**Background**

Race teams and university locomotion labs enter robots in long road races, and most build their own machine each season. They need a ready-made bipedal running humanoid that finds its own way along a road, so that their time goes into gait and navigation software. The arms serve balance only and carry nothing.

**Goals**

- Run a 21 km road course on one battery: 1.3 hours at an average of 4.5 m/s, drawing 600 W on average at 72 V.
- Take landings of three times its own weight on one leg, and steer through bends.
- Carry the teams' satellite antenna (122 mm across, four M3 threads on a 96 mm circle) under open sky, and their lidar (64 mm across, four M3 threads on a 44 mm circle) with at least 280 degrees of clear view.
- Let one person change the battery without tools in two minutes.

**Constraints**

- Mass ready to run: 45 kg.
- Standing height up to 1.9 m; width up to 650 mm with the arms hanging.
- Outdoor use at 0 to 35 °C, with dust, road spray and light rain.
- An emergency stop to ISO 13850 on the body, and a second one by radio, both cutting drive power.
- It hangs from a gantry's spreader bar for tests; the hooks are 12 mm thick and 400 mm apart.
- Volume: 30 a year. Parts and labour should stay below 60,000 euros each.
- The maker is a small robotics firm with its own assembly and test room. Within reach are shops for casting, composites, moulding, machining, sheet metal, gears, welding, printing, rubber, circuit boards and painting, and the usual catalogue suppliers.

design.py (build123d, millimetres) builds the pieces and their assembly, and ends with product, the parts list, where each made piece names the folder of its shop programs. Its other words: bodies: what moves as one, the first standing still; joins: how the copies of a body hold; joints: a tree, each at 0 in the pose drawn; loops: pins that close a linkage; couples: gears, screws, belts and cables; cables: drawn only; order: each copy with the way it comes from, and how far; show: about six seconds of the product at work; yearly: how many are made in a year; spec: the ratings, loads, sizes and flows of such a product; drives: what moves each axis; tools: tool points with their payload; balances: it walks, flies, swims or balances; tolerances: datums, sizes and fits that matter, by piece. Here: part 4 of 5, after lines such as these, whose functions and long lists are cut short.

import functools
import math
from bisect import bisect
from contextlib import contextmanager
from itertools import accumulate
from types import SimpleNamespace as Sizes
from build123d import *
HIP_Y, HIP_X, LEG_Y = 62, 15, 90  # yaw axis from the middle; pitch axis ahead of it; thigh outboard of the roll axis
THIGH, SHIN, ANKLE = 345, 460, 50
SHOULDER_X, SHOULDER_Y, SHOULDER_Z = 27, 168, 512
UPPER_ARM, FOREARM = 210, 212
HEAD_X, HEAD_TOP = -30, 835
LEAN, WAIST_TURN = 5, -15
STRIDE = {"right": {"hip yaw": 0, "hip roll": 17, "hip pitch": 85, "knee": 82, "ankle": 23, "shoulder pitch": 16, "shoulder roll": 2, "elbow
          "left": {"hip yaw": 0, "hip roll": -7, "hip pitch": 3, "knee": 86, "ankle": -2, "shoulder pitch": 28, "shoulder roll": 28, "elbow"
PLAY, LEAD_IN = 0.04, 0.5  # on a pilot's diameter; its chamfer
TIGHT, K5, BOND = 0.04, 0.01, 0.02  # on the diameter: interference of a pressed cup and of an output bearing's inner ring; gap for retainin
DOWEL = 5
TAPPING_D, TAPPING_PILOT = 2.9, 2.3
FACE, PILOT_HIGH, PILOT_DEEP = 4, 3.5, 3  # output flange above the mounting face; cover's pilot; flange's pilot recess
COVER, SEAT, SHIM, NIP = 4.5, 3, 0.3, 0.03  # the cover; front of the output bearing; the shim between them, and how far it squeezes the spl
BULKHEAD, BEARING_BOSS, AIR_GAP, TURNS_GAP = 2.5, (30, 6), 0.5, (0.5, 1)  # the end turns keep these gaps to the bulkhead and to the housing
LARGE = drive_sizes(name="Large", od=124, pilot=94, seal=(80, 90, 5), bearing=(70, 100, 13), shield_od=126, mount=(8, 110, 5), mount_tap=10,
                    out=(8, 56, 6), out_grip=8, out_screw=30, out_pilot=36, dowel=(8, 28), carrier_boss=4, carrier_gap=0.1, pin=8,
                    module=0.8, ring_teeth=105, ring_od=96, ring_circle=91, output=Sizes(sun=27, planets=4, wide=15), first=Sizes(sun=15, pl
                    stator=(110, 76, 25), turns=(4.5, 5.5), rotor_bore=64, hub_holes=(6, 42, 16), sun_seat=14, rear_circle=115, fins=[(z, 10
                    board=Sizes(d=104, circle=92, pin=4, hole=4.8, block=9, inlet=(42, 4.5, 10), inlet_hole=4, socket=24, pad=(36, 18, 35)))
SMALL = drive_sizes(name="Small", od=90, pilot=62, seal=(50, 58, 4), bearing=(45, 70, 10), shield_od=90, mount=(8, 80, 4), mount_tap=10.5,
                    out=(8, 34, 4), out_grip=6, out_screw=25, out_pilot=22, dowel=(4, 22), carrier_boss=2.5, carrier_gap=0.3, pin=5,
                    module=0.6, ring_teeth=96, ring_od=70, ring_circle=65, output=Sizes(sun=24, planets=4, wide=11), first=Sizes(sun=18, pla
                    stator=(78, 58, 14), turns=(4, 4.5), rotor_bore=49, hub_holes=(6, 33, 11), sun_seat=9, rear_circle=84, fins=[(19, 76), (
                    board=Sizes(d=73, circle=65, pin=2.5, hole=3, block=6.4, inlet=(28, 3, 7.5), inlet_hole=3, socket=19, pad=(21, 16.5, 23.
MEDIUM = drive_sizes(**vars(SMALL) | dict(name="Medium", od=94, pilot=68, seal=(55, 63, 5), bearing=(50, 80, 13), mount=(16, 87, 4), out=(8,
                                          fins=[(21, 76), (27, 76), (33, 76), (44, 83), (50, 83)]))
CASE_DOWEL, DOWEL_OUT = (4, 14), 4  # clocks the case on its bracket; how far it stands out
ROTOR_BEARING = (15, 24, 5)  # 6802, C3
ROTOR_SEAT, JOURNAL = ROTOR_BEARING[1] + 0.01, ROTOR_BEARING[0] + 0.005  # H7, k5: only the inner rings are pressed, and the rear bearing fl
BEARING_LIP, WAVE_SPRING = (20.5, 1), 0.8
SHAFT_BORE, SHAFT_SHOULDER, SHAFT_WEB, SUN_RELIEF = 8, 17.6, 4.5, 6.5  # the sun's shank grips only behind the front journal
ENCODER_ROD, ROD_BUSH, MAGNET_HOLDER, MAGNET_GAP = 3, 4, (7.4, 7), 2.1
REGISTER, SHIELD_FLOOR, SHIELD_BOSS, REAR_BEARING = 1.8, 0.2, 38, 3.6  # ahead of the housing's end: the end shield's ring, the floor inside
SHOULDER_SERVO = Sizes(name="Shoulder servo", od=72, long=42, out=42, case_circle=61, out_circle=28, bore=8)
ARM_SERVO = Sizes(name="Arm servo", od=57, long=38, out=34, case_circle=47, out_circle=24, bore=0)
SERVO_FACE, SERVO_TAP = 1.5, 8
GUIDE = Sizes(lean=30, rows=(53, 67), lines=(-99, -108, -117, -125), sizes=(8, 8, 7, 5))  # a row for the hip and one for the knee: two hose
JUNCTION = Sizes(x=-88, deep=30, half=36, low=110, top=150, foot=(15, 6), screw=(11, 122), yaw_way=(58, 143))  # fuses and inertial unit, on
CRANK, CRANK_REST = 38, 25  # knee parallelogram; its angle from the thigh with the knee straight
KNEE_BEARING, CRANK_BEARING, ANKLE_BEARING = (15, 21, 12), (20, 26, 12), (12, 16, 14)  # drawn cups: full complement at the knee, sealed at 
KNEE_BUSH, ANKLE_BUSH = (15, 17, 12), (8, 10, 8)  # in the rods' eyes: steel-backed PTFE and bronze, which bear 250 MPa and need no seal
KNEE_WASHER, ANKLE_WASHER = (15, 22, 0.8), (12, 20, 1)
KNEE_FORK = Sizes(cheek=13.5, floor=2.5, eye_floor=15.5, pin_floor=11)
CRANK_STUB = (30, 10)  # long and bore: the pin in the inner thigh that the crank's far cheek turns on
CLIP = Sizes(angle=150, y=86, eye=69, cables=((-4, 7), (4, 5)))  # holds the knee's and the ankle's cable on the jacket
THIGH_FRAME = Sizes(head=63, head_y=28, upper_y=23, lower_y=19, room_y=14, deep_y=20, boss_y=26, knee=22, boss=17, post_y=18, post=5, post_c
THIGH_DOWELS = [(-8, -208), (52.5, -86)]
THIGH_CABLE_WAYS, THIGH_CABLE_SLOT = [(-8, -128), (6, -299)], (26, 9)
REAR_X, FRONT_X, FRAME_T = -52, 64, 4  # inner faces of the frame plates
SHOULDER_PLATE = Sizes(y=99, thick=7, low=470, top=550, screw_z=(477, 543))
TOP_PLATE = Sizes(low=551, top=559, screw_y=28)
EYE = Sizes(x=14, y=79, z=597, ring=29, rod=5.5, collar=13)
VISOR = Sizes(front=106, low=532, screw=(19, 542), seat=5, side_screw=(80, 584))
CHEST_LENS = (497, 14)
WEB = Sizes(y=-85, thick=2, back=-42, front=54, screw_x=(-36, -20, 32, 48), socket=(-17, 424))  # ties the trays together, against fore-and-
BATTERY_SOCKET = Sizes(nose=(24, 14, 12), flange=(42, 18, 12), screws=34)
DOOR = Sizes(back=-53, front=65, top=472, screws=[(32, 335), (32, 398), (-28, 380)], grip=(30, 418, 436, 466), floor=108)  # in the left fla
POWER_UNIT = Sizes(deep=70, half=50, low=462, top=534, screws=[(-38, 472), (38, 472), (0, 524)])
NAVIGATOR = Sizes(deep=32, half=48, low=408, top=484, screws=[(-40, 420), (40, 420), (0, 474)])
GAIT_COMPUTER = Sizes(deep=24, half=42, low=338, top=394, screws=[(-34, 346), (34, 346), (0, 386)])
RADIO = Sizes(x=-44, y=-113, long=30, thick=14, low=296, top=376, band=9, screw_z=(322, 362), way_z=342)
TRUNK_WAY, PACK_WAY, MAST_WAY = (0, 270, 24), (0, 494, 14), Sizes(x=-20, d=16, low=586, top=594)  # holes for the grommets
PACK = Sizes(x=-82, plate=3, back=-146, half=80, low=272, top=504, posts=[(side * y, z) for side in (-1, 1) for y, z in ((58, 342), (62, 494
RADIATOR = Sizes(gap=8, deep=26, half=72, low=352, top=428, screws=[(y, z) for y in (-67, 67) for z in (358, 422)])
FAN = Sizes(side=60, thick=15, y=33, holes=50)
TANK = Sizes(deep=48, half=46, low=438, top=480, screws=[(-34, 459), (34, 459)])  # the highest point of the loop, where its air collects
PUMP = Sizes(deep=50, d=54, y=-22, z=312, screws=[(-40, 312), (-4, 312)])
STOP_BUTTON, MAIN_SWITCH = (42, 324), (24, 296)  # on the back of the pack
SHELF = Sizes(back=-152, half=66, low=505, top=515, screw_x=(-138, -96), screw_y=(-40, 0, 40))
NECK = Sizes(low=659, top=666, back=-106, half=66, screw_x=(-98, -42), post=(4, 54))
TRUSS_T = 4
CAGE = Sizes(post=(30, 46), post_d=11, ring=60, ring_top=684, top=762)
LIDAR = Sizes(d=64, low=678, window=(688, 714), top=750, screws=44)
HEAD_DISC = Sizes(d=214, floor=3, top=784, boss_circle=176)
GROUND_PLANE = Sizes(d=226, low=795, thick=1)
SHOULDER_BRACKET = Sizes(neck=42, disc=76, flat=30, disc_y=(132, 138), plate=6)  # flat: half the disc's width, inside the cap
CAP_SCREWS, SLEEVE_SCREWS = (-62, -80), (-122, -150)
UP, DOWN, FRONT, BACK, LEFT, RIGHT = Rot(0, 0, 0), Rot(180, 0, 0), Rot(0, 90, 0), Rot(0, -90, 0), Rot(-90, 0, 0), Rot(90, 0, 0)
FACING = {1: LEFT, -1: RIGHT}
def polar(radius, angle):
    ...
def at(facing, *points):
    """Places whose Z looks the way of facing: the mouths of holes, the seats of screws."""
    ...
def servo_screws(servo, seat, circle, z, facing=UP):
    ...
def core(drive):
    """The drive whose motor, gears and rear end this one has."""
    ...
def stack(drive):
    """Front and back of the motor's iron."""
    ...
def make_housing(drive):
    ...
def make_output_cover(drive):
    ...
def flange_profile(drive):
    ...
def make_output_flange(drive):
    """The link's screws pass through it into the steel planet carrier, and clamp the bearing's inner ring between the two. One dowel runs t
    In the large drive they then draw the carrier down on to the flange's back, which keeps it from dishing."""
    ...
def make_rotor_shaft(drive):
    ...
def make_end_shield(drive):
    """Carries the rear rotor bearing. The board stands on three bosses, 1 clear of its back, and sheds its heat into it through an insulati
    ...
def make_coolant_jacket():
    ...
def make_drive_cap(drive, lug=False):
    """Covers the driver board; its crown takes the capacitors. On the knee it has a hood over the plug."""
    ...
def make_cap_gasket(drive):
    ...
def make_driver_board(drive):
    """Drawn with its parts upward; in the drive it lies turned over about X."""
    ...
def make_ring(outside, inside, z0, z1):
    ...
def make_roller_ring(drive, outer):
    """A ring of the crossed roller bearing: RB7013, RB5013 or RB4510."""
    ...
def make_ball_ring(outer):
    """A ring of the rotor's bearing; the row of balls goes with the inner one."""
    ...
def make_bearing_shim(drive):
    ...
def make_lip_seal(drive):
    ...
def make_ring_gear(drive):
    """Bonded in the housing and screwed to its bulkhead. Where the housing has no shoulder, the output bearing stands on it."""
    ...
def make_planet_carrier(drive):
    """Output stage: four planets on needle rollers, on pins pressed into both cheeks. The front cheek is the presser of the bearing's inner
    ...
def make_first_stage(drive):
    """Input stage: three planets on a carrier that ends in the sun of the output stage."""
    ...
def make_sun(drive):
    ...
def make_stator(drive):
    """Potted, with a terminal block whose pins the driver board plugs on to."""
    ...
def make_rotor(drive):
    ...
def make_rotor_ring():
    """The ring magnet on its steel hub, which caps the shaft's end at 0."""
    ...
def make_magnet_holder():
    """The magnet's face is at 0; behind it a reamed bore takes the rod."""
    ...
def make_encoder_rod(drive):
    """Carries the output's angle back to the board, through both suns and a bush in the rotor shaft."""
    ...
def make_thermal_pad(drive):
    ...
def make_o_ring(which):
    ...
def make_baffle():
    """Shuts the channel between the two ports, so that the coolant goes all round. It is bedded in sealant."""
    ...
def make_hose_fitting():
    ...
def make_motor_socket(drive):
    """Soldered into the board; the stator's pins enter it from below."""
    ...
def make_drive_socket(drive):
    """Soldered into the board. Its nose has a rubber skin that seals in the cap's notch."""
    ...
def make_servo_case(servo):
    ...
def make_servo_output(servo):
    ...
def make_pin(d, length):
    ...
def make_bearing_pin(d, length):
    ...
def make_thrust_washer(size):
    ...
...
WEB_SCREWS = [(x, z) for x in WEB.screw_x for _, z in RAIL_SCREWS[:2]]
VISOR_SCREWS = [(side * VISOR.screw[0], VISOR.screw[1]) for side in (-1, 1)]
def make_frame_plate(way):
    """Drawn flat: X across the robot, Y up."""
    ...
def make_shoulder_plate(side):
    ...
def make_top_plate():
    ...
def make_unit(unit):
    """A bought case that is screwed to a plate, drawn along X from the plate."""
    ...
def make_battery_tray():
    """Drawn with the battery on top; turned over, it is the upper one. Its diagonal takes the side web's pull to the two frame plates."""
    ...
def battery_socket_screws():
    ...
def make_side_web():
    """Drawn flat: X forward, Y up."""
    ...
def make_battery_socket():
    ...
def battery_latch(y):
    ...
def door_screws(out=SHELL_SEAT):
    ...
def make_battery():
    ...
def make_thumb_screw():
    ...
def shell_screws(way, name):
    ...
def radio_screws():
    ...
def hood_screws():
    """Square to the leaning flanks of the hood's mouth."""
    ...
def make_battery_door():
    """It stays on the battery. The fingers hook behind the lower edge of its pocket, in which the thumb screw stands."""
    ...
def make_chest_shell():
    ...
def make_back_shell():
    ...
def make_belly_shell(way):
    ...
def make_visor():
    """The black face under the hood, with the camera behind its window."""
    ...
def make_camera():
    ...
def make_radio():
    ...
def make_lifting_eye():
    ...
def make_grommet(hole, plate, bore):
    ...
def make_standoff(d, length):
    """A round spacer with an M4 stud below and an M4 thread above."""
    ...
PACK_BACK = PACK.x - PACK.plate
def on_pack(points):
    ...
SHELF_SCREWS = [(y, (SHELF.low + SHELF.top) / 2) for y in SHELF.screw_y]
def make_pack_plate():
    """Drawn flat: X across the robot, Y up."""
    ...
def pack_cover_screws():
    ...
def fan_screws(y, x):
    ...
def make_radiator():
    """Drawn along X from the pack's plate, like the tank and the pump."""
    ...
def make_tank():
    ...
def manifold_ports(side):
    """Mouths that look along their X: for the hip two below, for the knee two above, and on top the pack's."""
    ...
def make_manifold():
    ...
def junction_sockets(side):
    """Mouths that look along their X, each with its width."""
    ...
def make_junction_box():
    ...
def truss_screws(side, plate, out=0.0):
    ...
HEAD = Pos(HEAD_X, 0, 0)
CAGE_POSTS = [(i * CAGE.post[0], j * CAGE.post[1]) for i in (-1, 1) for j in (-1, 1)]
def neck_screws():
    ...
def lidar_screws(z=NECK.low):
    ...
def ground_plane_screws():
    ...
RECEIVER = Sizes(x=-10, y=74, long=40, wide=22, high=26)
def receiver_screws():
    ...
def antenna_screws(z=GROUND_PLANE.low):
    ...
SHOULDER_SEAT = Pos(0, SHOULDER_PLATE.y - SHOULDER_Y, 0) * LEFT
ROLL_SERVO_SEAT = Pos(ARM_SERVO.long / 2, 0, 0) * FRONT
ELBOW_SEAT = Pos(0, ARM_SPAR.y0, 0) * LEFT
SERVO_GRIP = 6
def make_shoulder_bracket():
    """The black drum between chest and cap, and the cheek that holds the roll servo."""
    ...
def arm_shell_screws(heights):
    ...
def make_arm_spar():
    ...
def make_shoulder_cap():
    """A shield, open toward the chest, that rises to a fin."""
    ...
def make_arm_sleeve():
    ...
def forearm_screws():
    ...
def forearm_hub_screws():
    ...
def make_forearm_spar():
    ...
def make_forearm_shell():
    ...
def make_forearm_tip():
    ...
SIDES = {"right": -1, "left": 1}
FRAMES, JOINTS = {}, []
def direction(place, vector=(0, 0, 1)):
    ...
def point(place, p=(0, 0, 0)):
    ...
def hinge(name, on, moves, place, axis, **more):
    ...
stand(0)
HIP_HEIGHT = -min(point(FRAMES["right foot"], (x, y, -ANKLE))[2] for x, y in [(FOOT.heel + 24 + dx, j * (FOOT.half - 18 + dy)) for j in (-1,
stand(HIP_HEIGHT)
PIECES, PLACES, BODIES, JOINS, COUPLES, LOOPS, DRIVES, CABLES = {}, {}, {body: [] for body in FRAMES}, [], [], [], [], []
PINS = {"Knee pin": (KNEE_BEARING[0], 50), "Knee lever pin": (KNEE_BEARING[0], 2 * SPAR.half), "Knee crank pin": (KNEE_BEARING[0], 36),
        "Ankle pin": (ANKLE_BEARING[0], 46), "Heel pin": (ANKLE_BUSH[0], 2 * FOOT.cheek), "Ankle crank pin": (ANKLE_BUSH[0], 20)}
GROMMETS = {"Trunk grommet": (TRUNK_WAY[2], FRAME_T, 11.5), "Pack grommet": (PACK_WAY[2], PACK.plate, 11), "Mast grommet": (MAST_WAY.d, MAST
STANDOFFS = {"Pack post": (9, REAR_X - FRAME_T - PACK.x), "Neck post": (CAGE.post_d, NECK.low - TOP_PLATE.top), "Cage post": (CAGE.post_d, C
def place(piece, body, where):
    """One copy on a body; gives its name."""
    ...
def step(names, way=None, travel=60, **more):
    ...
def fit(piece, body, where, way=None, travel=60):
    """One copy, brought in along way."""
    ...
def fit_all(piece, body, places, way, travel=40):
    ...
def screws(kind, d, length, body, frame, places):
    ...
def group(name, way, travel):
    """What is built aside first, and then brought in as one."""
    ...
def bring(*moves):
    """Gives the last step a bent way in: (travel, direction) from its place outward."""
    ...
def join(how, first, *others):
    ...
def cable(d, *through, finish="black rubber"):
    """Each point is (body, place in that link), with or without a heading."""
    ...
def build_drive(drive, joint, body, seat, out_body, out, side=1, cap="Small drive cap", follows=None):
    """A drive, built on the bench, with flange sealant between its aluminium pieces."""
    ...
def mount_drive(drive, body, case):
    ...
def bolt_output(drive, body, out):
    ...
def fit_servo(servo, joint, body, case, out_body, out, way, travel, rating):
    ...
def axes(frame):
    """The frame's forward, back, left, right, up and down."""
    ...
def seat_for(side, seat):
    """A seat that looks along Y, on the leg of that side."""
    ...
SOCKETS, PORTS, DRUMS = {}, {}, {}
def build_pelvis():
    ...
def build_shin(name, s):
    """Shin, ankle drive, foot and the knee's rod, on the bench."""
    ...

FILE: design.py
def build_leg(name, s):
    yaw_link, roll_link, body, shin_body, crank, rod = (f"{name} {part}" for part in ("yaw link", "roll link", "thigh", "shin", "knee crank", "knee rod"))
    yaw, roll, thigh, shin, title = FRAMES[yaw_link], FRAMES[roll_link], FRAMES[body], FRAMES[shin_body], name.capitalize()
    front, back, left, right, up, down = axes(thigh)
    outward, inward = (left, right)[::s]
    cradle, guide = roll * Rot(0 if s > 0 else 180, 0, 0), yaw * Rot(-s * GUIDE.lean, 0, 0)
    roll_out = cradle * Pos(-HIP_X, 0, 0) * ROLL_SEAT

    def thigh_frame(half, way, heading, slot_y):
        """One half, with its knee bearing and the grommet of its cable slot."""
        frame, (x, z) = fit(f"{title} {half} thigh", body, thigh), THIGH_CABLE_WAYS[way < 0]
        join("press", frame, fit("Knee needle bearing", body, thigh * Pos(0, way * s * THIGH_FRAME.room_y, -THIGH) * FACING[way * s], heading, 25))
        join("glue", frame, fit("Thigh grommet", body, thigh * Pos(x, way * s * slot_y, z), heading, 25))
        return frame

    fit("Yaw bracket", yaw_link, yaw, axes(yaw)[5], 30)
    bolt_output(MEDIUM, yaw_link, yaw * YAW_HUB)
    with group(f"{name} roll drive", axes(yaw)[1], 40):
        build_drive(MEDIUM, f"{name} hip roll", yaw_link, yaw * ROLL_SEAT, roll_link, roll_out)
        join("glue", DRUMS[f"{name} hip roll"], fit("Hose guide", yaw_link, guide, direction(guide), 20))
    mount_drive(MEDIUM, yaw_link, yaw * ROLL_SEAT)
    fit("Roll bracket", roll_link, cradle, axes(roll)[0], 20)
    bolt_output(MEDIUM, roll_link, roll_out)
    case, hub = roll * seat_for(s, PITCH_SEAT), thigh * seat_for(s, HIP_SEAT)
    with group(f"{name} hip drive", None, 0):
        build_drive(LARGE, f"{name} hip pitch", roll_link, case, body, hub, s, "Hip drive cap")
    bring((10.5, inward), (200, axes(roll)[0]))
    mount_drive(LARGE, roll_link, case)
    with group(f"{name} inner thigh", outward, 30):
        inner = thigh_frame("inner", -1, inward, (THIGH_FRAME.room_y + THIGH_FRAME.lower_y) / 2)
        join("press", inner, *fit_all("Dowel", body, [thigh * Pos(x, -s * 6.5, z) * FACING[s] for x, z in THIGH_DOWELS], outward, 20))
        join("press", inner, fit("Knee crank stub", body, thigh * Pos(0, s * (THIGH_FRAME.head_y - KNEE_CRANK_FACE + CRANK_BEARING[2] - CRANK_STUB[0]), 0) * FACING[s], outward, 30))
    bolt_output(LARGE, body, hub)
    seat, clip = seat_for(s, KNEE_SEAT), thigh * Pos(0, s * CLIP.y, 0) * Rot(0, -CLIP.angle, 0) * LEFT
    out = thigh * Pos(seat.position) * Rot(0, STRIDE[name]["knee"] + CRANK_REST - 90, 0) * FACING[-s]
    FRAMES[crank], FRAMES[rod] = out, Plane((out * Pos(CRANK, 0, THIGH_FRAME.head_y)).position, down, outward).location
    hinge(crank, body, crank, out, (0, 0, -s))
    hinge(rod, crank, rod, FRAMES[rod], (0, 0, 1))
    LOOPS.append({"between": [rod, shin_body], "at": point(shin, (KNEE_LEVER[0], 0, KNEE_LEVER[1])), "axis": outward})
    with group(f"{name} outer thigh", outward, 140):
        thigh_frame("outer", 1, outward, (THIGH_FRAME.deep_y + THIGH_FRAME.upper_y) / 2)
        with group(f"{name} knee drive", outward, 30):
            build_drive(LARGE, f"{name} knee", body, thigh * seat, crank, out, s, "Knee drive cap", crank)
            join("glue", DRUMS[f"{name} knee"], fit("Cable clip", body, clip, direction(clip, (1, 0, 0)), 20))
        mount_drive(LARGE, body, thigh * seat)
        with group(crank, inward, 50):
            fork = fit(f"{title} knee crank", crank, out)
            join("press", fork, fit("Knee crank needle bearing", crank, out * Pos(0, 0, KNEE_CRANK_FACE - CRANK_BEARING[2] / 2), inward, 25))
        bolt_output(LARGE, crank, out)
        with group(f"{name} lower leg", None, 0):
            spar = build_shin(name, s)
        bring((50, direction(thigh * Rot(0, 10, 0), (0, 0, -1))), (150, inward))  # slanting, past the bosses of the front seam
        join("glue", fork, fit("Knee crank pin", crank, out * Pos(CRANK, 0, KNEE_FORK.pin_floor + 0.5), inward, 50))
        join("glue", spar, fit("Knee pin", shin_body, shin * Pos(0, -PINS["Knee pin"][1] / 2, 0) * LEFT, inward, 70))
    screws("Cap", 4, 20, body, thigh, thigh_screws(s))
    fit("Front thigh cover", body, thigh, front, 120)
    fit("Rear thigh cover", body, thigh, back, 120)
    for way, half in ((1, "outer"), (-1, "inner")):
        screws("Button", 3, 8, body, thigh, thigh_cover_screws(way))
        fit(f"{title} {half} calf cover", shin_body, shin, (outward, inward)[way < 0], 100)
        screws("Button", 3, 8, shin_body, shin, calf_screws(way, s))

def build_torso():
    torso = FRAMES["torso"]
    front, back, left, right, up, down = axes(torso)
    flat = torso * Plane.YZ.location

    with group("rear frame", back, 40):
        plate = fit("Rear frame plate", "torso", flat * Pos(0, 0, REAR_X - FRAME_T))
        join("press", plate, fit("Trunk grommet", "torso", torso * Pos(REAR_X, *TRUNK_WAY[:2]) * FRONT, front, 20))
        with group("battery bay", front, 20):
            fit("Side web", "torso", torso * Pos(0, WEB.y, 0) * RIGHT)
            fit("Battery socket", "torso", torso, right, 20)
            screws("Button", 3, 8, "torso", torso, battery_socket_screws())
            fit_all("Battery tray", "torso", [torso * Pos(0, 0, RAIL_Z[0]), torso * Pos(REAR_X + FRONT_X, 0, RAIL_Z[1]) * Rot(0, 180, 0)], left, 20)
            screws("Button", 4, 8, "torso", torso, at(RIGHT, *[(x, WEB.y - WEB.thick, z) for x, z in WEB_SCREWS]))
        screws("Button", 4, 10, "torso", torso, on_frame(-1, RAIL_SCREWS))
        fit("Power unit", "torso", torso * Pos(REAR_X, 0, 0), front, 30)
        screws("Button", 4, 10, "torso", torso, on_frame(-1, POWER_UNIT.screws))
    screws("Button", 4, 10, "torso", torso, yoke_taps(-1, FRAME_T))
    for name, s in SIDES.items():
        outward, inward = (left, right)[::s]
        case = torso * Pos(SHOULDER_X, s * SHOULDER_PLATE.y, SHOULDER_Z) * FACING[s]
        with group(f"{name} shoulder plate", front, 130):
            fit(f"{name.capitalize()} shoulder plate", "torso", torso)
            fit_servo(SHOULDER_SERVO, f"{name} shoulder pitch", "torso", case, f"{name} shoulder", FRAMES[f"{name} shoulder"] * seat_for(s, SHOULDER_SEAT), inward, 20, (10, 30))
            screws("Countersunk", 4, 12, "torso", case, servo_screws(SHOULDER_SERVO, UP, "case_circle", SHOULDER_PLATE.thick))
    fit("Top plate", "torso", torso, up, 30)
    screws("Button", 3, 10, "torso", torso, on_frame(-1, FRAME_SCREWS + TOP_SCREWS))
    with group("front frame", front, 40):
        fit("Front frame plate", "torso", flat * Pos(0, 0, FRONT_X))
        for piece, unit in (("Navigation computer", NAVIGATOR), ("Gait computer", GAIT_COMPUTER)):
            fit(piece, "torso", torso * Pos(FRONT_X + FRAME_T, 0, 0), front, 20)
            screws("Button", 4, 10, "torso", torso, at(BACK, *[(FRONT_X, y, z) for y, z in unit.screws]))
    screws("Button", 4, 10, "torso", torso, yoke_taps(1, FRAME_T) + on_frame(1, RAIL_SCREWS))
    screws("Button", 3, 10, "torso", torso, on_frame(1, FRAME_SCREWS + TOP_SCREWS))
    with group("visor", front, 50):
        join("glue", fit("Visor", "torso", torso), fit("Camera", "torso", torso * Pos(VISOR.front - 3, 0, 577), back, 50))
    screws("Button", 3, 10, "torso", torso, on_frame(1, VISOR_SCREWS, VISOR.seat))
    for way, piece, heading in ((1, "Front belly shell", front), (-1, "Rear belly shell", back)):
        fit(piece, "torso", torso, heading, 130)
        screws("Button", 3, 8, "torso", torso, shell_screws(way, "belly"))
    chest = fit("Chest shell", "torso", torso, front, 130)
    screws("Button", 3, 8, "torso", torso, shell_screws(1, "chest"))
    for seat in hood_screws():
        screws("Tapping", TAPPING_D, 9.5, "torso", torso, [seat])
    join("glue", chest, fit("Chest sensor", "torso", torso * Pos(108, 0, CHEST_LENS[0]) * FRONT, front, 30))
    with group("back shell", back, 130):
        join("press", fit("Back shell", "torso", torso), fit("Mast grommet", "torso", torso * Pos(MAST_WAY.x, 0, MAST_WAY.top), up, 20))
        fit("Radio", "torso", torso, right, 20)
        screws("Cap", 3, 20, "torso", torso, radio_screws())
    screws("Button", 3, 8, "torso", torso, shell_screws(-1, "back"))
    with group("battery", left, 230):
        fit("Battery", "torso", torso)
        fit("Battery door", "torso", torso, left, 50)
        screws("Button", 3, 8, "torso", torso, door_screws())
    fit("Battery thumb screw", "torso", torso * battery_latch(DOOR.floor), left, 70)
    fit_all("Lifting eye", "torso", [torso * Pos(EYE.x, s * EYE.y, TOP_PLATE.top) for s in (-1, 1)], up)


def build_pack_and_head():
    torso = FRAMES["torso"]
    front, back, left, right, up, down = axes(torso)
    rack, head = torso * Pos(PACK_BACK, 0, 0) * Rot(0, 0, 180), torso * HEAD
    fit_all("Pack post", "torso", [torso * p for p in on_frame(-1, PACK.posts)], back)
    with group("cooling pack", back, 30):
        plate = fit("Pack plate", "torso", torso * Plane.YZ.location * Pos(0, 0, PACK_BACK))
        join("press", plate, fit("Pack grommet", "torso", torso * on_pack([PACK_WAY[:2]])[0], front, 20))
        for piece, unit, where in (("Radiator", RADIATOR, rack), ("Coolant tank", TANK, rack), ("Coolant pump", PUMP, rack * Pos(0, -2 * PUMP.y, 0))):
            fit(piece, "torso", where, back, 20)
            screws("Button", 4, 10, "torso", torso, on_pack(unit.screws))
        for y in (-FAN.y, FAN.y):
            fit("Fan", "torso", rack * Pos(RADIATOR.gap + RADIATOR.deep, y, 0), back, 20)
            screws("Button", 3, 20, "torso", rack, fan_screws(y, RADIATOR.gap + RADIATOR.deep + FAN.thick))
        fit("Pack shelf", "torso", torso, up, 20)
        screws("Button", 4, 10, "torso", torso, on_pack(SHELF_SCREWS))
    screws("Button", 4, 10, "torso", torso, at(BACK, *[(PACK_BACK, y, z) for y, z in PACK.posts]))
    with group("pack cover", back, 90):
        fit("Pack cover", "torso", torso)
        for piece, centre in (("Stop button", STOP_BUTTON), ("Main switch", MAIN_SWITCH)):
            for part, heading in ((piece, back), (f"{piece} nut", front)):
                fit(part, "torso", torso * Pos(PACK.back, *centre) * BACK, heading, 40)
    screws("Button", 3, 8, "torso", torso, pack_cover_screws())
    fit_all("Neck post", "torso", [torso * Pos(NECK.post[0], s * NECK.post[1], TOP_PLATE.top) for s in (-1, 1)], up, 60)
    fit("Neck plate", "torso", torso, up, 30)
    screws("Countersunk", 4, 12, "torso", torso, neck_screws())
    fit("Lidar seat", "torso", head, up, 30)
    step([place("Lidar", "torso", head), place("Lidar window", "torso", head)], up, 30)
    screws("Countersunk", 3, 25, "torso", head, lidar_screws())
    for s, heading in ((1, left), (-1, right)):
        fit("Mast truss", "torso", torso * Pos(0, s * NECK.half + (s > 0) * TRUSS_T, 0) * RIGHT, heading, 30)
        screws("Button", 3, 10, "torso", torso, truss_screws(s, SHELF, TRUSS_T) + truss_screws(s, NECK, TRUSS_T))
    fit_all("Cage post", "torso", [head * Pos(x, y, NECK.top) for x, y in CAGE_POSTS], up)
    with group("head disc", up, 40):
        fit("Head disc", "torso", head)
        fit("Satellite receiver", "torso", head, down, 20)
        screws("Button", 3, 8, "torso", head, receiver_screws())
    screws("Button", 4, 10, "torso", head, at(UP, *[(x, y, CAGE.top + HEAD_DISC.floor) for x, y in CAGE_POSTS]))
    with group("antenna", up, 30):
        fit("Ground plane", "torso", head * Pos(0, 0, GROUND_PLANE.low))
        antenna = fit("Satellite antenna", "torso", head, up, 20)
        screws("Button", 3, 8, "torso", head, antenna_screws())
        join("glue", antenna, fit("Antenna dome", "torso", head, up, 40))
    screws("Tapping", TAPPING_D, 9.5, "torso", head, ground_plane_screws())


def build_arm(name, s):
    bodies = [f"{name} {part}" for part in ("shoulder", "upper arm", "forearm")]
    shoulder, arm, forearm = (FRAMES[body] * Rot(0, 0, 90 - 90 * s) for body in bodies)
    outward, elbow = axes(shoulder)[2], arm * Pos(0, 0, -UPPER_ARM) * ELBOW_SEAT
    fit("Shoulder bracket", bodies[0], shoulder, outward, 50)
    screws("Cap", 4, 12, bodies[0], shoulder, servo_screws(SHOULDER_SERVO, SHOULDER_SEAT, "out_circle", SERVO_FACE + SERVO_GRIP))
    fit_servo(ARM_SERVO, f"{name} shoulder roll", bodies[0], shoulder * ROLL_SERVO_SEAT, bodies[1], arm * ROLL_SERVO_SEAT, outward, 70, (7, 20))
    screws("Countersunk", 4, 12, bodies[0], shoulder, servo_screws(ARM_SERVO, ROLL_SERVO_SEAT, "case_circle", -ARM_SERVO.long - SHOULDER_BRACKET.plate, DOWN))
    with group(f"{name} arm", axes(arm)[2], 90):
        front, back, out, inward, up, down = axes(arm)
        fit("Arm spar", bodies[1], arm)
        fit_servo(ARM_SERVO, f"{name} elbow", bodies[1], elbow, bodies[2], forearm * ELBOW_SEAT, inward, 20, (6, 15))
        screws("Countersunk", 4, 12, bodies[1], elbow, servo_screws(ARM_SERVO, UP, "case_circle", SERVO_GRIP))
        fit("Forearm spar", bodies[2], forearm, out, 20)
        screws("Countersunk", 4, 16, bodies[2], forearm, forearm_hub_screws())
        shell = fit("Forearm shell", bodies[2], forearm, out, 30)
        screws("Tapping", TAPPING_D, 13, bodies[2], forearm, forearm_screws())
        join("glue", shell, fit("Forearm tip", bodies[2], forearm, axes(forearm)[5], 20))
    screws("Countersunk", 4, 12, bodies[1], arm, servo_screws(ARM_SERVO, ROLL_SERVO_SEAT, "out_circle", SERVO_FACE + SERVO_GRIP))
    for piece, heights in (("Arm sleeve", SLEEVE_SCREWS), ("Shoulder cap", CAP_SCREWS)):
        fit(piece, bodies[1], arm, out, 90)
        screws("Button", 3, 8, bodies[1], arm, arm_shell_screws(heights))


build_pelvis()
for side_name, side in SIDES.items():
    build_leg(side_name, side)
build_torso()
for side_name, side in SIDES.items():
    build_arm(side_name, side)
build_pack_and_head()


# ================================================================ cables and hoses
# Rails: the battery gives 72 V (84 when full), 100 A peak, through its fuse and the blind-mate socket to the power unit. Its contactor switches the drive rail; its converter gives 24 V, 8 A.
#   The main switch on the pack works the battery's own output switch: off, every rail is dead. The battery is charged out of the robot.
# Drive rail, with CAN in the same sheath, each branch behind a fuse of its own. Peaks last under a second; the controller keeps their sum within the battery's 100 A.
#   From the power unit: an 11 mm trunk (2 x 6 mm2; 9 A on average, 90 A peak, fuse 50 A) to the junction box on the pelvis; a 5 mm cable to the waist; two 4 mm cables (2 x 0.5 mm2, fuses 10 A)
#   to each arm: one to the shoulder servo, one through its hollow shaft to the roll servo and on to the elbow.
#   From the junction box: a 7 mm cable (2 x 2.5 mm2, 60 A peak, fuse 30 A) to each hip pitch and knee; a 5 mm cable (2 x 1 mm2, 20 A peak, fuse 15 A) to each hip yaw, hip roll and ankle.
# Each leg and waist drive has a driver board, with both encoders on it. It plugs on to the stator's three phase pins and two thermistor pins. There are no brakes.
# 24 V rail: navigation computer (1.3 A), gait computer (0.5 A, masters the four CAN buses), pump (1 A), two fans (0.25 A each), tank sensor, radio.
#   The navigation computer feeds and reads the lidar (0.4 A), and at 5 V the camera, chest sensor and satellite receiver.
# Stop: the button on the pack and the radio start the power unit's safety timer, and the gait computer brings the robot to a stand and into a crouch.
#   After 3 s the timer opens both channels of the contactor, which cuts the drive rail, and the driver boards short the motor windings.
# Coolant, water and glycol with an inhibitor: pump, manifold, the four jackets side by side, manifold, radiator. The header tank stands on the radiator.
def on(body, side, *points):
    """Points of a link, given for the left side; a point of six numbers has a heading."""
    return [(body, *[(p[k], side * p[k + 1], p[k + 2]) for k in range(0, len(p), 3)]) for p in points]


def plug(body, where, way=-1):
    """The end of a cable in a socket or fitting that looks along X; way is 1 where the cable leaves it."""
    local = FRAMES[body].inverse() * where
    return body, point(local), direction(local, (way, 0, 0))


# The free loops. Each is as long as its joints need at the worst corner of their ranges, with its bends and a tenth to spare.
LINES = {
    "elbow cable": (168, (50, 50, (-1, -0.3, 0)), (70, 50, (1, 0, 0))),
    "trunk": (235, (60, 75, (-0.4, 1, -0.2))),
    "roll cable": (140, (90, 35, (-1, -0.1, -0.4))),
    "hip cable, over the yaw": (185, (100, 50, (0.3, -0.3, -1))),
    "hip cable": (280, (75, 70, (-1, 0.1, -0.2))),
    "knee cable, over the yaw": (180, (100, 45, (0.3, -0.4, -1))),
    "knee cable": (300, (125, 135, (-1, -0.3, -1)), (230, 135, (-0.2, 0.1, 1))),
    "knee cable, to its plug": (145, (45, 95, (0.2, -0.1, 1))),
    "ankle cable, over the yaw": (170, (120, 50, (-1, -0.2, 0))),
    "ankle cable": (305, (220, 85, (-0.9, -1, -0.6)), (230, 125, (-0.2, 0.1, 1))),
    "ankle cable, over the knee": (200, (35, 40, (0.1, 0.2, -1))),
    "hip supply hose, over the yaw": (190, (75, 95, (-1, 0.2, -0.3))),
    "hip return hose, over the yaw": (190, (80, 90, (-1, 0.1, -0.4))),
    "hip supply hose": (265, (100, 90, (-1, -0.9, -0.4))),
    "hip return hose": (245, (70, 75, (-1, -0.4, -0.4))),
    "knee supply hose, over the yaw": (195, (95, 65, (-1, 0, -0.1))),
    "knee return hose, over the yaw": (195, (90, 65, (-1, 0, -0.3))),
    "knee supply hose": (315, (180, 190, (-1, -0.1, -0.5)), (185, 145, (-0.6, 0.2, 1))),
    "knee return hose": (270, (140, 165, (-1, 0, -0.5)), (145, 150, (-0.5, 0.3, 1))),
}


def slack(start, end, line, side=1):
    """A free loop between two held points."""
    length, *lies = LINES[line]
    leave, arrive, bow = lies[-1 if side > 0 else 0]
    a, b = (Vector(point(FRAMES[p[0]], p[1])) for p in (start, end))
    u, v, w = (Vector(direction(FRAMES[body], way)).normalized() for body, way in ((start[0], start[2]), (end[0], end[2]), (start[0], (bow[0], side * bow[1], bow[2]))))
    near, far, low, high = a + u * leave, b - v * arrive, 0, 2 * length
    while high - low > 0.5:
        curve = Edge.make_bezier(a, near, (near + far + w * (low + high)) / 2, far, b)
        low, high = ((low + high) / 2, high) if curve.length < length else (low, (low + high) / 2)
    return [start, *[(p[0], point(FRAMES[p[0]].inverse(), tuple(curve.position_at(k / 9)))) for k, p in enumerate([start] * 4 + [end] * 4, 1)], end]


def wire_torso():
    def run(d, *points, side=1, **more):
        cable(d, *on("torso", side, *points), **more)

    (x, z), y = WEB.socket, WEB.y - WEB.thick - BATTERY_SOCKET.flange[2] / 2
    for d, dx, finish in ((7, -4, "#c0281e plastic"), (7, 4, "black rubber"), (3, 10, "white plastic")):
        run(d, (x + dx, y, z + BATTERY_SOCKET.flange[1] / 2, 0, 0, 1), (x + dx, y, 454, 0, 0, 1), (x + dx, -72, 475, 0, 1, 0), (x + dx, -POWER_UNIT.half, 475, 0, 1, 0), finish=finish)
    unit, window = REAR_X + POWER_UNIT.deep, FRONT_X + 2
    run(4, (unit, -14, 508, 1, 0, 0), (window, -26, 504), (84, -30, NAVIGATOR.top, 0, 0, -1))
    run(4, (unit, 18, 498, 1, 0, 0), (window, 42, 504), (82, 58, 480), (80, 62, 420), (80, 62, 388, 0, 0, -1), (80, GAIT_COMPUTER.half, 364, 0, -1, 0))
    run(4, (80, 0, NAVIGATOR.low), (80, 0, GAIT_COMPUTER.top))
    run(2.5, (108, 0, CHEST_LENS[0], -1, 0, 0), (95, 0, NAVIGATOR.top, 0, 0, -1))
    run(3, (81, 0, 577, -1, 0, 0), (52, 0, 572), (39, 0, 555), (44, 0, 525), (window, 0, 507), (80, 0, NAVIGATOR.top, 0, 0, -1))
    run(3, (RADIO.x, RADIO.y, RADIO.way_z, 0, 1, 0), (RADIO.x, -103, RADIO.way_z, 0, 1, 0.1), (RADIO.x, -91, RADIO.way_z + 14, 0, 0, 1), (-46, -91, 400), (-47, -91, 450, 0, 0, 1), (-40, -72, 474), (-36, -POWER_UNIT.half, 476, 0, 1, 0))
    cable(5, *on("torso", -1, (-32, POWER_UNIT.half, 484, 0, 1, 0), (-32, 82, 478), (-32, 104, 446, 0, 0, -1), (-28, 103, 400), (-10, 92, 320), (-6, 88, 296), (-2, 68, 260)), plug("torso", SOCKETS["waist"]))
    mast = lambda y: [(84, 4 * y, NAVIGATOR.top, 0, 0, 1), (window, 4 * y, 512), (30, 3 * y, 540), (-8, 1.5 * y, 560), (MAST_WAY.x, y / 1.6, MAST_WAY.low, 0, 0, 1), (MAST_WAY.x, y / 1.6, MAST_WAY.top + 2, 0, 0, 1)]
    run(4, *mast(-2.6), (-25, -1, 630), (HEAD_X, 0, LIDAR.low, 0, 0, 1))
    run(3, *mast(3), (-40, 14, 628), (-80, 36, 645), (-88, 42, 675), (-86, 62, 730), (HEAD_X + RECEIVER.x - RECEIVER.long / 2, RECEIVER.y, 748, 1, 0, 0))
    run(2.5, (HEAD_X, -3, GROUND_PLANE.low + 1, 0, 0, -1), (HEAD_X, -3, 772), (HEAD_X, 12, 756), (HEAD_X - 6, RECEIVER.y - RECEIVER.wide / 2, 752, 0, 1, 0))

    def pack(y, dz):
        z = PACK_WAY[1] + dz
        return [(REAR_X, y, z, -1, 0, 0), (PACK_BACK, y, z, -1, 0, 0), (-120, 3 * y, z - 2), (-138, 3 * y, 472, 0, 0, -1)]

    fan = PACK_BACK - RADIATOR.gap - RADIATOR.deep - FAN.thick / 2
    for side in (1, -1):
        run(2, *pack(3.6, 1), (-138, 14, 444), (fan - 4, 20, (RADIATOR.low + RADIATOR.top + FAN.side) / 2, 0.3, 0, -1), side=side)
    run(2.5, *pack(-1.4, -2.6), (-139, -4, 420), (-139, -10, 366), (-129, PUMP.y, PUMP.z + PUMP.d / 2 - 6, 0.4, -0.3, -1))
    run(2.5, *pack(0, 3)[:2], (-102, 10, 494), (-110, 14, TANK.top, 0, 0, -1))
    run(2.5, *pack(1.4, -2.6), (-139, 8, 420), (-138, 18, 360), (-126, 24, 342), (-108, 27, 334), (-103, 36, 327), (PACK.back + 26, *STOP_BUTTON, -1, 0, 0))
    run(2.5, *pack(0, -0.4), (-139, 2, 420), (-138, 10, 356), (-122, 12, 330), (-105, 9, 316), (-103, 14, 302), (-108, 23, 296.5), (PACK.back + 26, *MAIN_SWITCH, -1, 0, 0))
    run(10, (-106, 30, RADIATOR.top), (-106, 30, TANK.low))
    run(10, (-102, PUMP.y, RADIATOR.low), (-102, PUMP.y, PUMP.z + PUMP.d / 2))
    supply, back = (plug("pelvis", FRAMES["pelvis"] * manifold_ports(side)[-1]) for side in (1, -1))
    cable(8, *on("torso", 1, (-104, PUMP.y, PUMP.z - PUMP.d / 2, 0, 0, -1), (-111, -23, 264), (-140, -28, 250)), *on("pelvis", 1, (-176, -28, 240), (-172, -72, 231), (-122, -76, 226), (-102, -33, 222, 0, 1, -0.2)), supply)
    cable(8, *on("torso", 1, (-106, -58, RADIATOR.low, 0, 0, -1), (-108, -57, 320), (-109, -50, 292), (-112, -42, 268), (-134, -42, 242)),
          *on("pelvis", 1, (-166, -40, 226), (-165, -80, 219), (-122, -86, 215), (-102, -48, 213, 0, 1, -0.1)), back)
    y, z, _ = TRUNK_WAY
    cable(11, *on("torso", 1, (0, -POWER_UNIT.half, 473, 0, -1, 0), (0, -72, 473, 0, -1, 0), (8, -105, 440, 0.3, 0, -1), (14, -100, 380), (16, -93.5, 310, 0, 0.1, -1), (16, -60, 279, 0, 1, 0), (14, -36, 280), (-22, y, z + 6, -1, 0, -0.3), (REAR_X, y, z, -1, 0, 0)),
          *slack(*on("torso", 1, (-74, y, z - 3, -1, 0, -0.25)), plug("pelvis", FRAMES["pelvis"] * junction_sockets(1)["trunk"][0]), "trunk"))


def wire_arm(name, s):
    shoulder, arm, unit = f"{name} shoulder", f"{name} upper arm", REAR_X + POWER_UNIT.deep
    rear = SHOULDER_PLATE.y - SHOULDER_SERVO.long
    cable(4, *on("torso", s, (unit, 36, 488, 1, 0, 0), (38, rear, 496, 0, 1, 0)))
    cable(4, *on("torso", s, (unit, 10, 522, 1, 0.6, 0), (SHOULDER_X + 1, 32, 516), (SHOULDER_X, rear, SHOULDER_Z, 0, 1, 0)), *on(shoulder, s, (0, -50, 0), (0, -ARM_SERVO.od / 2, 0, 0, 1, 0)))
    cable(4, *slack(*on(shoulder, s, (-8 * s, -9.7, -26.8, 0, -0.34, -0.94)), *on(arm, s, (0, -6, -145, 0, 0, -1)), "elbow cable", s), *on(arm, s, (0, -14, ARM_SERVO.od / 2 - UPPER_ARM, 0, 0, -1)))


def wire_leg(name, s):
    yaw, roll, thigh, shin = (f"{name} {part}" for part in ("yaw link", "roll link", "thigh", "shin"))
    feeds = {joint: plug("pelvis", FRAMES["pelvis"] * mouth, 1) for joint, (mouth, _) in junction_sockets(s).items()}
    hoses = [plug("pelvis", FRAMES["pelvis"] * mouth, 1) for mouth in manifold_ports(s)]
    (y, z), drive = JUNCTION.yaw_way, lambda body, joint: plug(body, SOCKETS[f"{name} {joint}"])

    def guided(row, line):
        (z, y), (dy, dz) = polar(GUIDE.rows[row], GUIDE.lean), polar(1, -GUIDE.lean)
        return on(yaw, s, (GUIDE.lines[line], y, z, 0, dy, dz))[0]

    def via_guide(start, row, k, end, line):
        return *slack(start, guided(row, k), f"{line}, over the yaw", s)[:-1], *slack(guided(row, k), end, line, s)

    def clipped(eye, dy):
        return on(thigh, s, (*Vector(point(Rot(0, -CLIP.angle, 0) * LEFT, (CLIP.eye, CLIP.cables[eye][0], 0))) + Vector(0, CLIP.y + dy, 0), 0, 1, 0))[0]

    cable(5, feeds["hip yaw"], *on("pelvis", s, (-82, y, z, 1, 0, 0)), drive("pelvis", "hip yaw"))
    cable(5, *slack(feeds["hip roll"], drive(yaw, "hip roll"), "roll cable", s))
    cable(7, *via_guide(feeds["hip pitch"], 0, 2, drive(roll, "hip pitch"), "hip cable"))
    cable(7, *via_guide(feeds["knee"], 1, 2, clipped(0, -8), "knee cable"), *slack(clipped(0, 8), drive(thigh, "knee"), "knee cable, to its plug", s))
    (x0, z0), (x1, z1) = THIGH_CABLE_WAYS
    cable(5, *via_guide(feeds["ankle"], 1, 3, clipped(1, -8), "ankle cable"), clipped(1, 8),
          *on(thigh, s, (-66, 110, 34), (-86, 108, 18), (-90, 92, -6), (-80, 78, -30), (-50, 58, -64), (-20, 44, -84), (x0, 32, z0 + 20), (x0, 18, z0 - 6), (-2, -6, -182), (5.2, -9, -228), (3, -7, -258), (x1 - 1, -8, z1 + 16)),
          *slack(*on(thigh, s, (x1, -20, z1 - 6, 0, -0.6, -1)), drive(shin, "ankle"), "ankle cable, over the knee", s))
    for k, flow in enumerate(("supply", "return")):
        cable(8, *via_guide(hoses[k], 0, k, plug(roll, PORTS[f"{name} hip pitch"][::s][k]), f"hip {flow} hose"))
        cable(8, *via_guide(hoses[2 + k], 1, k, plug(thigh, PORTS[f"{name} knee"][::s][k]), f"knee {flow} hose"))


wire_torso()
for side_name, side in SIDES.items():
    wire_arm(side_name, side)
    wire_leg(side_name, side)


def gait(phase):
    move = {"waist": 14 * math.cos(math.radians(phase + 180)) - WAIST_TURN}
    for name, s in SIDES.items():
        turn = math.radians(phase + 90 + 90 * s)
        x, z = 60 + 330 * math.cos(turn), HIP_HEIGHT - ANKLE - 55 - 130 * max(0.0, -math.sin(turn + 0.5))
        reach = math.hypot(x, z)
        knee = 180 - math.degrees(math.acos((THIGH**2 + SHIN**2 - reach**2) / (2 * THIGH * SHIN)))
        hip = LEAN + math.degrees(math.atan2(x, z) + math.acos((THIGH**2 + reach**2 - SHIN**2) / (2 * THIGH * reach)))
        pose = {"hip yaw": 4 * math.sin(turn), "hip roll": 4, "hip pitch": min(hip, 105), "knee": min(knee, 126), "ankle": max(-30, min(33, knee - hip + LEAN)),
                "shoulder pitch": 12 - 38 * math.cos(turn), "shoulder roll": 14, "elbow": 92 - 16 * math.cos(turn)}
        move |= {f"{name} {joint}": angle - STRIDE[name][joint] for joint, angle in pose.items()}
    return {joint: round(angle, 1) for joint, angle in move.items()}


SHOW = [{"move": gait(45 * k), "seconds": 0.25, "steady": True} for k in range(1, 17)]
SHOW += [{"move": {"waist": 25 - WAIST_TURN, **{f"{name} {joint}": angle - STRIDE[name][joint] for name in SIDES for joint, angle in (("shoulder roll", 50), ("elbow", 30), ("hip roll", 2), ("hip yaw", -6))}}, "seconds": 1},
         {"move": dict.fromkeys(gait(0), 0), "seconds": 1}]


def thigh_tolerances(way, side):
    """The knee's bore and the two dowel holes of one half; they set the two halves' bearings in line."""
    bore = {"at": [0, way * side * THIGH_FRAME.deep_y, -THIGH], "d": KNEE_BEARING[1], "size": "H7", "position": 0.04, "ra": 0.8}
    return {"general": "ISO 2768-mK", "features": [bore, *[{"at": [x, way * side * 3, z], "position": 0.05} for x, z in THIGH_DOWELS]]}


def drive_tolerances(drive):
    """The seats of bearings, gears and stator, and the spigots that set them in line: diameter, a depth on it, and its band."""
    def seats(*rows):
        return {"general": "ISO 2768-mK", "features": [{"at": [d / 2, 0, z], "size": band, "position": 0.03, "ra": 0.8} for d, z, band in rows]}

    front, rear, motor = -drive.gear_end - BEARING_BOSS[1] + 2, REAR_BEARING - drive.end + 2, drive.stator[0]
    gears = [(drive.ring_od, 3 - drive.gear_end, "H7")] if drive.ring_od < drive.bearing[1] else []
    pieces = {"drive housing": seats((drive.bearing[1], -COVER - 3, "H7"), *gears, (ROTOR_SEAT, front, "JS7"), (motor, stack(drive)[1], "H7")),
              "output cover": seats((drive.pilot - PLAY, 1, "js7"), (drive.bearing[1] + PLAY, -SEAT - 0.5, "JS7"), (drive.seal[1], 1, "H8")),
              "output flange": seats((drive.bearing[0] + K5, -SEAT - 2, "js6"), (drive.out_pilot, FACE - 1.5, "H7"), (drive.seal[0], 0, "h9"))}
    if drive is LARGE:  # the shoulder and the back set how hard the carrier clamps the bearing's ring
        faces = (drive.bearing[0] / 2 + 2, -SEAT), (drive.out[1] / 2 - 5, min(p[1] for p in flange_profile(drive)))
        pieces["output flange"]["features"] += [{"at": [r, 0, z], "place": 0.02} for r, z in faces]
    if drive is core(drive):
        pieces |= {"end shield": seats((motor - PLAY, 1 - drive.end, "js7"), (ROTOR_SEAT, rear, "JS7")), "rotor shaft": seats((JOURNAL, front, "js6"), (JOURNAL, rear, "js6"))}
    return {f"{drive.name} {piece}": bands for piece, bands in pieces.items()}


TOLERANCES = {f"{name.capitalize()} {half} thigh": thigh_tolerances(way, s) for name, s in SIDES.items() for way, half in ((1, "outer"), (-1, "inner"))}
TOLERANCES |= drive_tolerances(LARGE) | drive_tolerances(MEDIUM) | drive_tolerances(SMALL)


def copies(piece, shape):
    return [shape.moved(where) for where in PLACES[piece]]


if __name__ == "__main__":
    assembly = Compound(children=[
        *copies("Pelvis", make_pelvis()),  # Pelvis
        *copies("Medium drive housing", make_housing(MEDIUM)),  # Medium drive housing
        *copies("Medium ring gear", make_ring_gear(MEDIUM)),  # Medium ring gear
        *copies("Small stator", make_stator(SMALL)),  # Small stator
        *copies("Small rotor shaft", make_rotor_shaft(SMALL)),  # Small rotor shaft
        *copies("Small rotor", make_rotor(SMALL)),  # Small rotor
        *copies("Small sun", make_sun(SMALL)),  # Small sun
        *copies("Encoder rod bush", make_ring(SHAFT_BORE - BOND, ENCODER_ROD + 0.01, 0, ROD_BUSH)),  # Encoder rod bush
        *copies("Rotor bearing outer ring", make_ball_ring(True)),  # Rotor bearing outer ring
        *copies("Rotor bearing inner ring", make_ball_ring(False)),  # Rotor bearing inner ring
        *copies("Small end shield", make_end_shield(SMALL)),  # Small end shield
        *copies("Rotor wave spring", make_ring(ROTOR_BEARING[1] - 0.4, BEARING_LIP[0], 0, WAVE_SPRING)),  # Rotor wave spring
        *copies("Rotor encoder magnet", make_rotor_ring()),  # Rotor encoder magnet
        *copies("Small first stage", make_first_stage(SMALL)),  # Small first stage
        *copies("Medium output flange", make_output_flange(MEDIUM)),  # Medium output flange
        *copies("Medium output bearing outer ring", make_roller_ring(MEDIUM, True)),  # Medium output bearing outer ring
        *copies("Medium output bearing inner ring", make_roller_ring(MEDIUM, False)),  # Medium output bearing inner ring
        *copies("Medium planet carrier", make_planet_carrier(MEDIUM)),  # Medium planet carrier
        *copies("Medium output dowel", make_pin(*MEDIUM.dowel)),  # Medium output dowel
        *copies("Medium output encoder rod", make_encoder_rod(MEDIUM)),  # Medium output encoder rod
        *copies("Output encoder magnet", make_magnet_holder()),  # Output encoder magnet
        *copies("Medium bearing shim", make_bearing_shim(MEDIUM)),  # Medium bearing shim
        *copies("Medium output cover", make_output_cover(MEDIUM)),  # Medium output cover
        *copies("Medium lip seal", make_lip_seal(MEDIUM)),  # Medium lip seal
        *copies("Case dowel", make_pin(*CASE_DOWEL)),  # Case dowel
        *copies("Small thermal pad", make_thermal_pad(SMALL)),  # Small thermal pad
        *copies("Small cap gasket", make_cap_gasket(SMALL)),  # Small cap gasket
        *copies("Small driver board", make_driver_board(SMALL)),  # Small driver board
        *copies("Small motor socket", make_motor_socket(SMALL)),  # Small motor socket
        *copies("Small drive socket", make_drive_socket(SMALL)),  # Small drive socket
        *copies("Small drive cap", make_drive_cap(SMALL)),  # Small drive cap
        *copies("Dowel", make_pin(DOWEL, 12)),  # Dowel
        *copies("Waist yoke", make_waist_yoke()),  # Waist yoke
        *copies("Waist plate", make_waist_plate()),  # Waist plate
        *copies("Front pelvis shell", make_pelvis_shell(1)),  # Front pelvis shell
        *copies("Rear pelvis shell", make_pelvis_shell(-1)),  # Rear pelvis shell
        *copies("Hose manifold", make_manifold()),  # Hose manifold
        *copies("Junction box", make_junction_box()),  # Junction box
        *copies("Yaw bracket", make_yaw_bracket()),  # Yaw bracket
        *copies("Hose guide", make_hose_guide()),  # Hose guide
        *copies("Roll bracket", make_roll_bracket()),  # Roll bracket
        *copies("Large drive housing", make_housing(LARGE)),  # Large drive housing
        *copies("Large ring gear", make_ring_gear(LARGE)),  # Large ring gear
        *copies("Large stator", make_stator(LARGE)),  # Large stator
        *copies("Front jacket O-ring", make_o_ring("Front")),  # Front jacket O-ring
        *copies("Rear jacket O-ring", make_o_ring("Rear")),  # Rear jacket O-ring
        *copies("Coolant baffle", make_baffle()),  # Coolant baffle
        *copies("Coolant jacket", make_coolant_jacket()),  # Coolant jacket
        *copies("Hose fitting", make_hose_fitting()),  # Hose fitting
        *copies("Large rotor shaft", make_rotor_shaft(LARGE)),  # Large rotor shaft
        *copies("Large rotor", make_rotor(LARGE)),  # Large rotor
        *copies("Large sun", make_sun(LARGE)),  # Large sun
        *copies("Large end shield", make_end_shield(LARGE)),  # Large end shield
        *copies("Large first stage", make_first_stage(LARGE)),  # Large first stage
        *copies("Large output flange", make_output_flange(LARGE)),  # Large output flange
        *copies("Large output bearing outer ring", make_roller_ring(LARGE, True)),  # Large output bearing outer ring
        *copies("Large output bearing inner ring", make_roller_ring(LARGE, False)),  # Large output bearing inner ring
        *copies("Large planet carrier", make_planet_carrier(LARGE)),  # Large planet carrier
        *copies("Large output dowel", make_pin(*LARGE.dowel)),  # Large output dowel
        *copies("Large output encoder rod", make_encoder_rod(LARGE)),  # Large output encoder rod
        *copies("Large bearing shim", make_bearing_shim(LARGE)),  # Large bearing shim
        *copies("Large output cover", make_output_cover(LARGE)),  # Large output cover
        *copies("Large lip seal", make_lip_seal(LARGE)),  # Large lip seal
        *copies("Large thermal pad", make_thermal_pad(LARGE)),  # Large thermal pad
        *copies("Large cap gasket", make_cap_gasket(LARGE)),  # Large cap gasket
        *copies("Large driver board", make_driver_board(LARGE)),  # Large driver board
        *copies("Large motor socket", make_motor_socket(LARGE)),  # Large motor socket
        *copies("Large drive socket", make_drive_socket(LARGE)),  # Large drive socket
        *copies("Hip drive cap", make_drive_cap(LARGE)),  # Hip drive cap
        *copies("Right inner thigh", make_inner_thigh(-1)),  # Right inner thigh
        *copies("Knee needle bearing", make_closed_needle_bearing()),  # Knee needle bearing
        *copies("Thigh grommet", make_thigh_grommet()),  # Thigh grommet
        *copies("Knee crank stub", make_crank_stub()),  # Knee crank stub
        *copies("Right outer thigh", make_outer_thigh(-1)),  # Right outer thigh
        *copies("Knee drive cap", make_drive_cap(LARGE, True)),  # Knee drive cap
        *copies("Cable clip", make_cable_clip()),  # Cable clip

        *copies("Right knee crank", make_knee_crank(-1)),  # Right knee crank
        *copies("Knee crank needle bearing", make_sleeve(CRANK_BEARING)),  # Knee crank needle bearing
        *copies("Right shin", make_shin(-1)),  # Right shin
        *copies("Small drive housing", make_housing(SMALL)),  # Small drive housing
        *copies("Small ring gear", make_ring_gear(SMALL)),  # Small ring gear
        *copies("Small output flange", make_output_flange(SMALL)),  # Small output flange
        *copies("Small output bearing outer ring", make_roller_ring(SMALL, True)),  # Small output bearing outer ring
        *copies("Small output bearing inner ring", make_roller_ring(SMALL, False)),  # Small output bearing inner ring
        *copies("Small planet carrier", make_planet_carrier(SMALL)),  # Small planet carrier
        *copies("Small output dowel", make_pin(*SMALL.dowel)),  # Small output dowel
        *copies("Small output encoder rod", make_encoder_rod(SMALL)),  # Small output encoder rod
        *copies("Small bearing shim", make_bearing_shim(SMALL)),  # Small bearing shim
        *copies("Small output cover", make_output_cover(SMALL)),  # Small output cover
        *copies("Small lip seal", make_lip_seal(SMALL)),  # Small lip seal
        *copies("Ankle crank", make_ankle_crank()),  # Ankle crank
        *copies("Ankle rod", make_ankle_rod()),  # Ankle rod
        *copies("Ankle rod bush", make_sleeve(ANKLE_BUSH)),  # Ankle rod bush
        *copies("Ankle crank pin", make_bearing_pin(*PINS["Ankle crank pin"])),  # Ankle crank pin
        *copies("Ankle thrust washer", make_thrust_washer(ANKLE_WASHER)),  # Ankle thrust washer
        *copies("Knee thrust washer", make_thrust_washer(KNEE_WASHER)),  # Knee thrust washer
        *copies("Foot", make_foot()),  # Foot
        *copies("Ankle needle bearing", make_sleeve(ANKLE_BEARING)),  # Ankle needle bearing
        *copies("Midsole", make_midsole()),  # Midsole
        *copies("Outsole", make_outsole()),  # Outsole
        *copies("Ankle pin", make_bearing_pin(*PINS["Ankle pin"])),  # Ankle pin
        *copies("Heel pin", make_bearing_pin(*PINS["Heel pin"])),  # Heel pin
        *copies("Knee rod", make_knee_rod()),  # Knee rod
        *copies("Knee rod bush", make_sleeve(KNEE_BUSH)),  # Knee rod bush
        *copies("Knee lever pin", make_bearing_pin(*PINS["Knee lever pin"])),  # Knee lever pin
        *copies("Knee crank pin", make_bearing_pin(*PINS["Knee crank pin"])),  # Knee crank pin
        *copies("Knee pin", make_bearing_pin(*PINS["Knee pin"])),  # Knee pin
        *copies("Front thigh cover", make_thigh_cover(1)),  # Front thigh cover
        *copies("Rear thigh cover", make_thigh_cover(-1)),  # Rear thigh cover
        *copies("Right outer calf cover", make_calf_cover(1, -1)),  # Right outer calf cover
        *copies("Right inner calf cover", make_calf_cover(-1, -1)),  # Right inner calf cover
        *copies("Left inner thigh", make_inner_thigh(1)),  # Left inner thigh
        *copies("Left outer thigh", make_outer_thigh(1)),  # Left outer thigh
        *copies("Left knee crank", make_knee_crank(1)),  # Left knee crank
        *copies("Left shin", make_shin(1)),  # Left shin
        *copies("Left outer calf cover", make_calf_cover(1, 1)),  # Left outer calf cover
        *copies("Left inner calf cover", make_calf_cover(-1, 1)),  # Left inner calf cover
        *copies("Rear frame plate", make_frame_plate(-1)),  # Rear frame plate
        *copies("Trunk grommet", make_grommet(*GROMMETS["Trunk grommet"])),  # Trunk grommet
        *copies("Side web", make_side_web()),  # Side web
        *copies("Battery socket", make_battery_socket()),  # Battery socket
        *copies("Battery tray", make_battery_tray()),  # Battery tray
        *copies("Power unit", make_unit(POWER_UNIT)),  # Power unit
        *copies("Right shoulder plate", make_shoulder_plate(-1)),  # Right shoulder plate
        *copies("Shoulder servo case", make_servo_case(SHOULDER_SERVO)),  # Shoulder servo case
        *copies("Shoulder servo output", make_servo_output(SHOULDER_SERVO)),  # Shoulder servo output
        *copies("Left shoulder plate", make_shoulder_plate(1)),  # Left shoulder plate
        *copies("Top plate", make_top_plate()),  # Top plate
        *copies("Front frame plate", make_frame_plate(1)),  # Front frame plate
        *copies("Navigation computer", make_unit(NAVIGATOR)),  # Navigation computer
        *copies("Gait computer", make_unit(GAIT_COMPUTER)),  # Gait computer
        *copies("Visor", make_visor()),  # Visor
        *copies("Camera", make_camera()),  # Camera
        *copies("Front belly shell", make_belly_shell(1)),  # Front belly shell
        *copies("Rear belly shell", make_belly_shell(-1)),  # Rear belly shell
        *copies("Chest shell", make_chest_shell()),  # Chest shell
        *copies("Chest sensor", make_pin(CHEST_LENS[1], 14)),  # Chest sensor
        *copies("Back shell", make_back_shell()),  # Back shell
        *copies("Mast grommet", make_grommet(*GROMMETS["Mast grommet"])),  # Mast grommet
        *copies("Radio", make_radio()),  # Radio
        *copies("Battery", make_battery()),  # Battery
        *copies("Battery door", make_battery_door()),  # Battery door
        *copies("Battery thumb screw", make_thumb_screw()),  # Battery thumb screw
        *copies("Lifting eye", make_lifting_eye()),  # Lifting eye
        *copies("Shoulder bracket", make_shoulder_bracket()),  # Shoulder bracket
        *copies("Arm servo case", make_servo_case(ARM_SERVO)),  # Arm servo case
        *copies("Arm servo output", make_servo_output(ARM_SERVO)),  # Arm servo output
        *copies("Arm spar", make_arm_spar()),  # Arm spar
        *copies("Forearm spar", make_forearm_spar()),  # Forearm spar
        *copies("Forearm shell", make_forearm_shell()),  # Forearm shell
        *copies("Forearm tip", make_forearm_tip()),  # Forearm tip
        *copies("Arm sleeve", make_arm_sleeve()),  # Arm sleeve
        *copies("Shoulder cap", make_shoulder_cap()),  # Shoulder cap
        *copies("Pack post", make_standoff(*STANDOFFS["Pack post"])),  # Pack post
        *copies("Pack plate", make_pack_plate()),  # Pack plate
        *copies("Pack grommet", make_grommet(*GROMMETS["Pack grommet"])),  # Pack grommet
        *copies("Radiator", make_radiator()),  # Radiator
        *copies("Coolant tank", make_tank()),  # Coolant tank
